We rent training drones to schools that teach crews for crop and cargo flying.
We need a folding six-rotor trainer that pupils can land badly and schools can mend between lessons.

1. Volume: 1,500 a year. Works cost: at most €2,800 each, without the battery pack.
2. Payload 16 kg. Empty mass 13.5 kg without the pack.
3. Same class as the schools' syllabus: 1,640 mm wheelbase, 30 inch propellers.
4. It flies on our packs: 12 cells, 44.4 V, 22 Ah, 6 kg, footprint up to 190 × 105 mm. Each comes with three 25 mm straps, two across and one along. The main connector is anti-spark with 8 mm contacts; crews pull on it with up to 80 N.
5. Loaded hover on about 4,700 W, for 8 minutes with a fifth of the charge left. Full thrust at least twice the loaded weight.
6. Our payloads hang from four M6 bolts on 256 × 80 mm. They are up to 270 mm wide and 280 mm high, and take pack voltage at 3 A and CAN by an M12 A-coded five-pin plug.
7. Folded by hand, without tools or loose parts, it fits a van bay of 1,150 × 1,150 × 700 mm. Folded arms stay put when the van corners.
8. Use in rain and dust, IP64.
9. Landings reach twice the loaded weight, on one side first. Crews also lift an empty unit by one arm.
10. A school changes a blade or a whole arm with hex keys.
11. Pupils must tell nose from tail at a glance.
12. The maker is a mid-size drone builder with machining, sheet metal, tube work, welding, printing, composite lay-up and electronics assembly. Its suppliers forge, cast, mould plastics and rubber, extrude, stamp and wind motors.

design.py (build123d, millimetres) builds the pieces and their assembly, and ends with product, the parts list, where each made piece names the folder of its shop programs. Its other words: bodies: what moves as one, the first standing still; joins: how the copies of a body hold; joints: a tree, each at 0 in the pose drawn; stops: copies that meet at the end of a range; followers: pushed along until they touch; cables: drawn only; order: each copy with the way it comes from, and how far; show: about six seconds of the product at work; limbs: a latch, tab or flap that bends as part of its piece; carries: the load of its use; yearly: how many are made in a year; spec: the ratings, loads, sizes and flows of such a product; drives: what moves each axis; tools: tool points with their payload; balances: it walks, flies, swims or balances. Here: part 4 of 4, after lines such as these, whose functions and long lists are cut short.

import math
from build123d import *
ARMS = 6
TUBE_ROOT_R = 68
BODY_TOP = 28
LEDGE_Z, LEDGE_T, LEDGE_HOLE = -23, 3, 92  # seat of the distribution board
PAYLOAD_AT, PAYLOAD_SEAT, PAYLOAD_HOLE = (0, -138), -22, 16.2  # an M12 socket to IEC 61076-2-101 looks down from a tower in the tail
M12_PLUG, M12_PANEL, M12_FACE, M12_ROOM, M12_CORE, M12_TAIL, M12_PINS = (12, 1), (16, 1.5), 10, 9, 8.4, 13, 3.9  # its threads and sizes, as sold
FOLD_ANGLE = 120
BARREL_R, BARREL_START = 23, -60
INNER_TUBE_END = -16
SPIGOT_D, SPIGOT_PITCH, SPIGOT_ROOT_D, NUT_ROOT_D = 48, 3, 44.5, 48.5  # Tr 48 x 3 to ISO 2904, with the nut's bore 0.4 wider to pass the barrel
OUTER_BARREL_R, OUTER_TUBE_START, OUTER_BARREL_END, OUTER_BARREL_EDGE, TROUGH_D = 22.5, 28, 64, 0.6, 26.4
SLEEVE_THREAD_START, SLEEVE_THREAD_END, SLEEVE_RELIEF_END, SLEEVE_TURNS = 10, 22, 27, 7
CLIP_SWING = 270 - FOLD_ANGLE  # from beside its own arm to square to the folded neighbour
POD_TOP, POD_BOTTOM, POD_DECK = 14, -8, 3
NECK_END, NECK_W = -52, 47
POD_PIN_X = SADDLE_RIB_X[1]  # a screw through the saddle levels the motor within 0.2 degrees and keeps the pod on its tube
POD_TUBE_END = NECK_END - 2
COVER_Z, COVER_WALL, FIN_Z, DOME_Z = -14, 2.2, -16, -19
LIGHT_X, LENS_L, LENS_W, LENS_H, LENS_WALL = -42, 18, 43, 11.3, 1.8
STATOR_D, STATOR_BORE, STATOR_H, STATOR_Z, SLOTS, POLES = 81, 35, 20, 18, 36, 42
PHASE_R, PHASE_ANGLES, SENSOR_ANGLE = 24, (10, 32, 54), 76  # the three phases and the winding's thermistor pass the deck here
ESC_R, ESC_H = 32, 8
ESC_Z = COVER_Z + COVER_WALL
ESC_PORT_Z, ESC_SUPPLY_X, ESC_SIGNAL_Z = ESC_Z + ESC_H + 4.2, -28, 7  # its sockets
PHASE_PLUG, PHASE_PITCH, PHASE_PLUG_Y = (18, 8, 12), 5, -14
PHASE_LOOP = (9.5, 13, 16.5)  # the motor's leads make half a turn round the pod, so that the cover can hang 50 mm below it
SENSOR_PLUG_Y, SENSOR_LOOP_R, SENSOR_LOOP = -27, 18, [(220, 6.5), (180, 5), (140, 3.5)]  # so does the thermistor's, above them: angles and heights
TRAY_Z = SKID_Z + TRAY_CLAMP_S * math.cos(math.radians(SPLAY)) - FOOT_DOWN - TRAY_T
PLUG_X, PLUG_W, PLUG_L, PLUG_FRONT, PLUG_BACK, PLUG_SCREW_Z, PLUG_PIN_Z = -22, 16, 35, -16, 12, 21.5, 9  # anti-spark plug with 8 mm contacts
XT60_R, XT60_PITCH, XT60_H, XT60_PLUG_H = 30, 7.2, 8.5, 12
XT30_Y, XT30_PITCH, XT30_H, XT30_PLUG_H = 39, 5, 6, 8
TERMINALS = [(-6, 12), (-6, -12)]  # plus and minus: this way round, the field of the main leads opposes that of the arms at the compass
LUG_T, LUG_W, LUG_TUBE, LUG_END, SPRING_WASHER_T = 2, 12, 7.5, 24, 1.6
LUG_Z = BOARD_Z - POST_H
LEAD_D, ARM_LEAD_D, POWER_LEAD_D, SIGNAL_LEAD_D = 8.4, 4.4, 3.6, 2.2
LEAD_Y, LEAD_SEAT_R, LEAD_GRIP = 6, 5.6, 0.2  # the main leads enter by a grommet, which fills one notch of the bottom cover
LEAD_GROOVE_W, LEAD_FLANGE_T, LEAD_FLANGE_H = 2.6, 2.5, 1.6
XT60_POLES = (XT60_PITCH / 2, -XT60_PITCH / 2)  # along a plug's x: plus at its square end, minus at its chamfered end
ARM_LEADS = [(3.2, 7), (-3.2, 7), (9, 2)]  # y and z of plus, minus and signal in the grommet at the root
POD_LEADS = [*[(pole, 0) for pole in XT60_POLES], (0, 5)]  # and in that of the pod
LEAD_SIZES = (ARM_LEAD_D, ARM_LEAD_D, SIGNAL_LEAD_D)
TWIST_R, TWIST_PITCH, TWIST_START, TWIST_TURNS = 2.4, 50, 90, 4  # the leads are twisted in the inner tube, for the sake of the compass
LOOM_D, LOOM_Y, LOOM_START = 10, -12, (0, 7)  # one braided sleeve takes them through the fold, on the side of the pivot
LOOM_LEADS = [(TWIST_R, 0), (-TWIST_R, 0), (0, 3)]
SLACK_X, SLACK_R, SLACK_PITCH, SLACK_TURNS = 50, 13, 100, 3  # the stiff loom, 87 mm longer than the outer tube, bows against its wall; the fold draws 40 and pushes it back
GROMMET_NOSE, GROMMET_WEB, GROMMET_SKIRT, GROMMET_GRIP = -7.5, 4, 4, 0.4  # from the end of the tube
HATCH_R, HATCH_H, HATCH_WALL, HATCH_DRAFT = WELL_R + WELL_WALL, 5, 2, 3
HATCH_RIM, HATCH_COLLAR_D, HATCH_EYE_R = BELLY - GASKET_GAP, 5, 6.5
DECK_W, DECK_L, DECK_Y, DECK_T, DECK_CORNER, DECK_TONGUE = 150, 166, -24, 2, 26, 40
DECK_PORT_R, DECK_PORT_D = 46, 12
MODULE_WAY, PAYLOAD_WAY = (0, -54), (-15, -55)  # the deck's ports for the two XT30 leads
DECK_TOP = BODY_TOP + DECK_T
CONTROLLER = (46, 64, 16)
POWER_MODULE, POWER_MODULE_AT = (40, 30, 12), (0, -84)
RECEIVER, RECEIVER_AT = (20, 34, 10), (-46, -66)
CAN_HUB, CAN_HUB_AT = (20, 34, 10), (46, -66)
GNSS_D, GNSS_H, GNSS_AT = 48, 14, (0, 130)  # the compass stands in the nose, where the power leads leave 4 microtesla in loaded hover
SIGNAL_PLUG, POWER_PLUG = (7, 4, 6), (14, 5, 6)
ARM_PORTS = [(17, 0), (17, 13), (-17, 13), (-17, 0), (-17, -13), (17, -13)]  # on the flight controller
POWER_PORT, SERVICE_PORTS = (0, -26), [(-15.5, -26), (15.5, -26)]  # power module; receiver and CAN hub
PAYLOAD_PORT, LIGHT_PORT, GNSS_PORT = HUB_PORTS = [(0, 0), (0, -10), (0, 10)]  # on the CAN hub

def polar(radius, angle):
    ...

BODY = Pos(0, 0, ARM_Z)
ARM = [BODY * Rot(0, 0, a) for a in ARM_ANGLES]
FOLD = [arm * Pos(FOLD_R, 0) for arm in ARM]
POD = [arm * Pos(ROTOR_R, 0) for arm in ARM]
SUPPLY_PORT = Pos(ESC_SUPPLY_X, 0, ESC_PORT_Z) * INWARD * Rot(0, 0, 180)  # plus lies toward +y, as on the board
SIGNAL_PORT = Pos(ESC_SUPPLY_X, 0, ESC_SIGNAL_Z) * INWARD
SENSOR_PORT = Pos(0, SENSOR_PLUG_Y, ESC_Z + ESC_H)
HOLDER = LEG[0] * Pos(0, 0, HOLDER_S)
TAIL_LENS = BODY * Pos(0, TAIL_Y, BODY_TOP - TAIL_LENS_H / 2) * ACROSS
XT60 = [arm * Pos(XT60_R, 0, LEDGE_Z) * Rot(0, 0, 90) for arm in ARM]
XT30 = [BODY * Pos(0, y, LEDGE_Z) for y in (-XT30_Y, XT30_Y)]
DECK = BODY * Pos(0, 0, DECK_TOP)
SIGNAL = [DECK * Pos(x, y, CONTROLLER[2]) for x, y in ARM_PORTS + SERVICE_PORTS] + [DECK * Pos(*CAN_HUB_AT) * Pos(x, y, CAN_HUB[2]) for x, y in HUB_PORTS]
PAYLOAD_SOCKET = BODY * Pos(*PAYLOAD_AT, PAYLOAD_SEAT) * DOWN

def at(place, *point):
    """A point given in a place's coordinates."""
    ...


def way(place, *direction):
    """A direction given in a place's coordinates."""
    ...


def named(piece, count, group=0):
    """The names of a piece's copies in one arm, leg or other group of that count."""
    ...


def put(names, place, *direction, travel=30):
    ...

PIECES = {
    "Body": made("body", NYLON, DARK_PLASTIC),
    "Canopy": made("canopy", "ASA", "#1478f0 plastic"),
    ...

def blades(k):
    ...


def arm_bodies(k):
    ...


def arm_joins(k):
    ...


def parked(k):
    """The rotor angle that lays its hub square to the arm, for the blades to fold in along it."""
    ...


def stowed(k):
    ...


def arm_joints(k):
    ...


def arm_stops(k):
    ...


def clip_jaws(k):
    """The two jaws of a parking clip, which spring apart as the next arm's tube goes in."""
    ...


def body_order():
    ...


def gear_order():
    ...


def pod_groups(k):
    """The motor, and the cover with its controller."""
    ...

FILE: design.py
def arm_order(k):
    """Each arm is built, wired and tried on the bench, and goes into the body whole."""
    n, arm = k + 1, ARM[k]
    out, inside, above, below = (arm, 1, 0, 0), (arm, -1, 0, 0), (arm, 0, 0, 1), (arm, 0, 0, -1)
    (upper_ring, lower_ring), (upper_washer, lower_washer) = named("Clip ring", 2, k), named("Pivot washer", 2, k)
    return [
        *pod_groups(k),
        {"group": f"clip {n}", "steps": [{"put": [f"Parking clip-{n}"]}, put(upper_ring, *above), put(lower_ring, *below)]},
        {"group": f"outer arm {n}", "steps": [{"put": [f"Outer fitting-{n}"]}, put(f"Sleeve ring-{n}", *out, travel=15), put(f"Outer tube-{n}", *out, travel=60), put(f"Grub screw-{2 * n - 1}", *above), put(f"Grub screw-{2 * n}", *below),
                                              put(upper_washer, *above), put(lower_washer, *below)]},
        {"group": f"whole arm {n}", "steps": [
            {"put": [f"Inner tube-{n}"]}, put(f"Root insert-{n}", *inside, travel=100), put(f"Inner fitting-{n}", *out, travel=60),
            put(named("Socket screw", 2, 2 * k), *above), put(named("Socket screw", 2, 2 * k + 1), *below),
            put(f"@clip {n}", arm, 0, 1, 0), put(f"Clip screw-{n}", *above, travel=60),
            put(f"@outer arm {n}", *out, travel=45), put(f"Pivot bolt-{n}", *above, travel=65), put(f"Pivot nut-{n}", *below),
            {**put(f"Lock sleeve-{n}", *out), "path": [way(arm, SLEEVE_TURNS * SPIGOT_PITCH, 0, 0), way(arm, 400, 0, 0)], "lead": SPIGOT_PITCH, "at": at(FOLD[k], 0, 0, 0)},
            # the loom comes with the pod's grommet and plugs on it; its bare ends are pushed down both tubes and through the root's grommet, and then get their plugs
            put(f"Pod grommet-{n}", *out), put(f"Arm grommet-{n}", *inside),
            put(f"@motor {n}", *above, travel=60), put(f"Pod screw-{n}", *above), put(f"Clamp cap-{n}", *below), put(named("Clamp screw", 4, k), *below),
            put(f"@cover {n}", *below), put(f"Pod lens-{n}", *below), put(named("Lens washer", 2, k), *below), put(named("Cover screw", 2, k) + named("Lens screw", 2, k), *below)]},
        # the cap stays slack until the root screws are in; the plugs pass the well's 30 mm port ahead of the tube
        put(f"Root bush-{n}", *out), put(f"Root seal-{n}", *out), put(f"Root cap-{n}", *out), put(f"@whole arm {n}", *out, travel=130),
        put(named("Root screw", 2, 2 * k), *above), put(named("Root screw", 2, 2 * k + 1), *below, travel=24),
    ]


def avionics_order():
    above = (BODY, 0, 0, 1)
    return [
        put(named("Arm plug", ARMS) + named("Accessory plug", 2), *above, travel=60), put("Deck-1", *above), put(named("Deck screw", 4), *above),
        put(["Flight controller-1", "Power module-1", "Radio receiver-1", "CAN hub-1", "Satellite receiver-1"], *above), put(named("Signal plug", len(SIGNAL)) + ["Power plug-1"], *above),
        {"group": "tail light", "steps": [{"put": ["Tail lens-1"]}, put("Status light-1", BODY, 0, 1, 0)]}, put("@tail light", *above),
        put("Canopy gasket-1", *above), put("Canopy-1", *above, travel=60), put(named("Canopy washer", 8), *above, travel=50), put(named("Canopy screw", 8), *above, travel=50),
    ]


def propeller_order(k):
    """The two blades are paired by weight, within 0.1 g."""
    n, above, washers = k + 1, (BODY, 0, 0, 1), named("Blade washer", 4, k)
    return [
        {"group": f"propeller {n}", "steps": [{"put": [f"Propeller hub-{n}"]}, put(named("Blade bush", 2, k), *above), put(washers[::2], *above), put(blades(k), *above), put(washers[1::2], *above),
                                              put(named("Blade spring", 2, k), *above), put(f"Hub bridge-{n}", *above), put(named("Blade bolt", 2, k), BODY, 0, 0, -1, travel=35)]},
        put(f"@propeller {n}", *above), put(named("Hub screw", 4, k), *above, travel=40),
    ]


def cable(d, colour, *points):
    """points: body, place, position and direction in that place."""
    return {"d": d, "finish": f"{colour} rubber", "through": [[body, at(place, *position), way(place, *direction)] for body, place, position, direction in points]}


X, Y, Z, BACK, AFT, SINK = (1, 0, 0), (0, 1, 0), (0, 0, 1), (-1, 0, 0), (0, -1, 0), (0, 0, -1)


def helix(body, place, start, centre, radius, pitch, turns, first):
    """Points of a lead that winds about a line along x."""
    rise = pitch / (2 * math.pi * radius)
    return [(body, place, (start + pitch * a / 360, centre[0] + polar(radius, first + a)[0], centre[1] + polar(radius, first + a)[1]), (rise, *polar(1, first + a + 90))) for a in range(0, 360 * turns + 1, 90)]


def arm_loom(k):
    """From the inner fitting through the fold and its bow of slack to the pod's saddle."""
    outer = f"arm {k + 1}"
    return cable(LOOM_D, "black", ("frame", FOLD[k], (BARREL_START, *LOOM_START), X), ("frame", FOLD[k], (INNER_TUBE_END, LOOM_Y, 0), X), (outer, FOLD[k], (OUTER_TUBE_START, LOOM_Y, 0), X),
                 *helix(outer, FOLD[k], SLACK_X, (0, 0), SLACK_R, SLACK_PITCH, SLACK_TURNS, 180)[1:-1], (outer, POD[k], (POD_PIN_X, 0, 0), X))


def arm_cables(k):
    arm, pod, outer = ARM[k], POD[k], f"arm {k + 1}"
    plug_top, nose, twist = XT60_H + XT60_PLUG_H, TUBE_ROOT_R + GROMMET_NOSE, (0, ARM_LEADS[0][1])
    port = (*ARM_PORTS[k], CONTROLLER[2] + SIGNAL_PLUG[2] / 2)
    # each lead from its plug in the body to the loom
    inner = [[("frame", XT60[k], (pole, 0, plug_top), Z), ("frame", arm, (XT60_R + 14, pole, LEDGE_Z + plug_top + 12), X), ("frame", arm, (nose, *lead), X), ("frame", arm, (TUBE_ROOT_R, *lead), X),
              *helix("frame", arm, TWIST_START, twist, TWIST_R, TWIST_PITCH, TWIST_TURNS, first)[1:-1]] for pole, first, lead in zip(XT60_POLES, (0, 180), ARM_LEADS)]
    inner.append([("frame", DECK, port, Z), ("frame", arm, (DECK_PORT_R, 0, DECK_TOP + port[2]), SINK), ("frame", arm, (DECK_PORT_R, 0, BODY_TOP - 3), SINK),
                  ("frame", arm, (nose, *ARM_LEADS[2]), X), ("frame", arm, (TWIST_START + TWIST_TURNS * TWIST_PITCH - 20, *ARM_LEADS[2]), X)])
    # and from the loom to its plug in the pod
    ends = [(pod * SUPPLY_PORT, (pole, 0, XT60_PLUG_H)) for pole in XT60_POLES] + [(pod * SIGNAL_PORT, (0, 0, SIGNAL_PLUG[2] / 2))]
    leads = []
    for size, colour, way_in, (y, z), (grommet_y, grommet_z), end in zip(LEAD_SIZES, ("red", "black", "white"), inner, LOOM_LEADS, POD_LEADS, ends):
        leads.append(cable(size, colour, *way_in, ("frame", FOLD[k], (BARREL_START, LOOM_START[0] + y, LOOM_START[1] + z), X)))
        leads.append(cable(size, colour, (outer, pod, (POD_PIN_X, y, z), X), (outer, pod, (POD_TUBE_END, grommet_y, grommet_z), X), (outer, pod, (NECK_END + 4, grommet_y, grommet_z), X), (outer, *end, SINK)))
    phases = [cable(3, "black", (outer, pod, (0, PHASE_PLUG_Y + (1 - n) * PHASE_PITCH, ESC_PORT_Z), BACK), (outer, pod, (-radius, 0, ESC_PORT_Z), Y), (outer, pod, (0, radius, ESC_PORT_Z), X),
                    (outer, pod, (*polar(PHASE_R, angle), POD_TOP - POD_DECK), Z), (outer, pod, (*polar(PHASE_R, angle), STATOR_Z - 2.5), Z)) for n, (radius, angle) in enumerate(zip(PHASE_LOOP, PHASE_ANGLES))]
    sensor = cable(1.6, "white", (outer, pod * SENSOR_PORT, (0, 0, SIGNAL_PLUG[2] / 2), Z), *[(outer, pod, (*polar(SENSOR_LOOP_R, a), z), (*polar(1, a - 90), 0)) for a, z in SENSOR_LOOP],
                   (outer, pod, (*polar(PHASE_R, SENSOR_ANGLE), POD_TOP - POD_DECK), Z), (outer, pod, (*polar(PHASE_R, SENSOR_ANGLE), STATOR_Z - 2.5), Z))
    light = cable(1.6, "black", (outer, pod, (-ESC_R, 0, ESC_Z + ESC_H / 2), BACK), (outer, pod, (LIGHT_X, 0, COVER_Z), SINK))
    return [*leads, arm_loom(k), *phases, sensor, light]


def service_lead(d, x, y, z, port):
    """Arches from the top of a module to its plug on the flight controller."""
    top = CONTROLLER[2] + SIGNAL_PLUG[2] / 2
    return cable(d, "black", ("frame", DECK, (x, y, z), Z), ("frame", DECK, ((x + port[0]) / 2, (y + port[1]) / 2, top + 20), (port[0] - x, port[1] - y, 0)), ("frame", DECK, (*port, top), SINK))


def body_cables():
    level, plug, hub = HATCH_RIM - LEAD_SEAT_R, SIGNAL_PLUG[2] / 2, DECK * Pos(*CAN_HUB_AT, CAN_HUB[2])
    main = [cable(LEAD_D, "black", ("frame", HOLDER, (PLUG_X, PLUG_BACK, z), Y), ("frame", HOLDER, (PLUG_X - 2, PLUG_BACK + 36 - z / 2, 32 + z / 2), (0, 0.3, 1)),
                  *[("frame", BODY, (reach, math.copysign(LEAD_Y, y), level), BACK) for reach in (HATCH_R + LEAD_FLANGE_T, HATCH_R - 12)], ("frame", BODY, (x + LUG_END, y, LUG_Z - LUG_TUBE / 2), BACK))
            for (x, y), z in zip(TERMINALS, (-PLUG_PIN_Z, PLUG_PIN_Z))]
    services = [service_lead(POWER_LEAD_D, *POWER_MODULE_AT, POWER_MODULE[2], POWER_PORT), service_lead(SIGNAL_LEAD_D, *RECEIVER_AT, RECEIVER[2], SERVICE_PORTS[0]),
                service_lead(SIGNAL_LEAD_D, CAN_HUB_AT[0] - 6, CAN_HUB_AT[1], CAN_HUB[2], SERVICE_PORTS[1])]
    accessories = []
    for side, colour in ((1, "red"), (-1, "black")):
        pole, top = side * XT30_PITCH / 2, XT30_H + XT30_PLUG_H
        accessories += [
            cable(2, colour, ("frame", XT30[0], (pole, 0, top), Z), ("frame", DECK, (pole, MODULE_WAY[1], -6), Z), ("frame", DECK, (pole, POWER_MODULE_AT[1] + POWER_MODULE[1] / 2, 8), AFT)),
            cable(2, colour, ("frame", XT30[1], (pole, 0, top), Z), ("frame", BODY, (pole - 6, 0, 14), AFT), ("frame", DECK, (PAYLOAD_WAY[0] + pole, PAYLOAD_WAY[1], -DECK_T), Z),
                  ("frame", DECK, (pole - 28, POWER_MODULE_AT[1], 12), AFT), ("frame", BODY, (pole - 12, PAYLOAD_AT[1] + 10, BODY_TOP), (0.4, -0.4, -1)), ("frame", PAYLOAD_SOCKET, (side * M12_PINS / 2, -M12_PINS / 2, -M12_TAIL), Z))]
    return main + services + accessories + [
        cable(SIGNAL_LEAD_D, "black", ("frame", hub, (*PAYLOAD_PORT, plug), Z), ("frame", DECK, (52, -82, 26), (0.1, -1, 0)), ("frame", BODY, (16, PAYLOAD_AT[1] + 2, BODY_TOP), (-0.6, -0.2, -1)), ("frame", PAYLOAD_SOCKET, (M12_PINS / 2, M12_PINS / 2, -M12_TAIL), Z)),
        cable(SIGNAL_LEAD_D, "black", ("frame", hub, (*LIGHT_PORT, plug), Z), ("frame", BODY, (12, -112, DECK_TOP + 14), (-0.5, -0.8, -0.3)), ("frame", TAIL_LENS, (0, 0, -8.5), Z)),
        cable(SIGNAL_LEAD_D, "black", ("frame", hub, (*GNSS_PORT, plug), Z), ("frame", DECK, (58, -20, 10), Y), ("frame", DECK, (58, 40, 4), Y), ("frame", DECK, (0, GNSS_AT[1] - GNSS_D / 2, 5), Y)),
    ]


EACH = range(ARMS)
MODULES = ["Flight controller", "Power module", "Radio receiver", "CAN hub", "Satellite receiver"]

product = {
    "name": "Folding hexacopter trainer",
    "yearly": 1500,
    "balances": True,
    "pieces": PIECES,
    "bodies": {"frame": ["Body-1"], **{name: members for k in EACH for name, members in arm_bodies(k).items()}},
    # Screws in metal threads have threadlocker; it is not listed as a join
    "joins": [
        *[[name, "Body-1", "press"] for name in named("Top insert", 12) + named("Leg insert", 16)],  # knurled and melted in
        *[[name, "Distribution board-1", "solder"] for name in named("Terminal post", 2) + named("Accessory socket", 2)],
        *[[f"{module}-1", "Deck-1", "glue"] for module in MODULES],  # on adhesive pads
        *[[name, "Tray-1", "glue"] for name in named("Payload spacer", 4)],
        *[[name, "Flight controller-1" if k < len(SIGNAL) - len(HUB_PORTS) else "CAN hub-1", "press"] for k, name in enumerate(named("Signal plug", len(SIGNAL)))],  # they latch
        ["Power plug-1", "Flight controller-1", "press"], *[[f"Accessory plug-{n}", f"Accessory socket-{n}", "press"] for n in (1, 2)],
        ["Lead grommet-1", "Bottom cover-1", "press"], ["Status light-1", "Tail lens-1", "glue"], ["Plug holder-1", "Strut-1", "clamp"],
        ["Tail lens-1", "Body-1", "glue"], ["Canopy gasket-1", "Body-1", "glue"], ["Bottom gasket-1", "Body-1", "glue"], ["Vent membrane-1", "Body-1", "glue"],  # silicone sealant; the others' own adhesive
        *[[f"{socket}-{n}", f"Strut-{n}", "clamp"] for socket in ("Leg mount", "Skid tee") for n in range(1, 5)],
        *[[f"{colour} skid sleeve-{n}", f"Skid-{n}", "press"] for colour in ("Red", "Blue") for n in (1, 2)],
        *[join for k in EACH for join in arm_joins(k)],
    ],
    "joints": [joint for k in EACH for joint in arm_joints(k)],
    "stops": [stop for k in EACH for stop in arm_stops(k)],
    "limbs": [jaw for k in EACH for jaw in clip_jaws(k)],
    "followers": [{"joint": jaw["name"], "between": [jaw["name"], f"Outer tube-{(k + 1) % ARMS + 1}"], "toward": -1} for k in EACH for jaw in clip_jaws(k)],
    # Direct drive, 0.095 N m an ampere: 2.4 N m at 25 A, 5.5 N m at 58 A. The speed controllers stop at 4250 rpm; a full pack and a light load would give 4600.
    # A propeller lifts 61 N at 2750 rpm and 2.3 N m (hover at 37.5 kg, with pack and payload), and 147 N at 4250 rpm and 5.4 N m.
    # Rotors 1, 3 and 5 turn anticlockwise; 2, 4 and 6 turn clockwise and have mirrored blades.
    "drives": [{"joint": f"rotor {k + 1}", "by": [f"Stator-{k + 1}", f"Magnets-{k + 1}"], "rated": 2.4, "peak": 5.5, "speed": 4250 * 6, "brake": False} for k in EACH],
    "tools": [{"on": "Tray-1", "at": [0, 0, TRAY_Z], "payload_kg": 16}],
    "carries": [{"on": ["Tray-1"], "newtons": 216}],  # 16 kg of payload under it, and a 6 kg pack on it
    # 44.4 V rail: the user's 12-cell pack on the tray; 106 A in loaded hover, 114 A with all six drives at their rating, 348 A at their peak.
    #   Main plug, two 6 AWG silicone leads on 16 mm2 lugs, M6 terminals and the distribution board bear 150 A without end and 348 A for 10 s, which warms the leads by 30 K.
    #   For their sake the flight controller adds up the controllers' current telemetry, and holds the sum to 150 A after 10 s.
    #   Each motor has a limit of its own. Its controller gives more than the rated 25 A of phase current, up to 58 A, only while the winding's thermistor reads under 130 C;
    #   from 110 C the flight controller cuts back climb and tilt, and lands.
    #   The motors' supply has no fuse yet: it needs one behind the main plug that passes 348 A for 10 s and opens on a short. Each speed controller limits its current, and a low pack starts the flight home.
    #   Each arm: XT60 plugs at both ends of two 12 AWG leads (18 A in hover, 58 A peak), 80 A speed controller, MR60 plug, three sleeved phase leads and the thermistor's, bedded in silicone in the pod's deck.
    #   XT30 sockets, each behind a 4 A fuse: the one at the tail feeds the power module, 0.3 A; the one at the nose feeds the payload socket, 3 A, which also has a CAN pair from the hub.
    # 5 V rail: power module, 3 A, by a six-pin plug with two contacts each for 5 V and return, which carry 0.6 A of their 3 A; flight controller,
    #   and through its signal plugs the radio receiver, 0.2 A, and the CAN hub with status light and satellite receiver, 0.5 A.
    # Each speed controller takes its pulse-width command from the flight controller by a signal lead, reports current and temperature by the same, and feeds its navigation light with 5 V, 0.2 A.
    # The flight controller corrects its compass by the sum of the currents, as calibrated on each aircraft.
    # Signal, light, thermistor and 5 V leads have two to six cores, their return among them; each is drawn as one cable
    # No brakes, encoders or contactor: disarming by radio stops the rotors, and pulling the main plug cuts the drives.
    "cables": body_cables() + [lead for k in EACH for lead in arm_cables(k)],
    "order": body_order() + gear_order() + [step for k in EACH for step in arm_order(k)] + avionics_order() + [step for k in EACH for step in propeller_order(k)],
    "show": [
        {"light": True, "seconds": 0.3},
        {"move": {f"rotor {k + 1}": (-1080 if k % 2 else 1080) + parked(k) for k in EACH}, "seconds": 2.5},
        {"move": {joint: value for k in EACH for joint, value in {**stowed(k), f"clip {k + 1}": CLIP_SWING}.items() if "rotor" not in joint}, "seconds": 1.2},
        {"move": {f"fold {k + 1}": FOLD_ANGLE for k in EACH}, "seconds": 2},
    ],
    "spec": {"grams": 13500, "volts": 44.4, "watts": 4700, "size": [None, None, 615], "ip": 64,
             "loads": [{"on": "Propeller hub-1", "newtons": 147, "way": [0, 0, 1]}, {"on": "Main plug-1", "newtons": 80, "way": [0, -1, 0]}]},
}
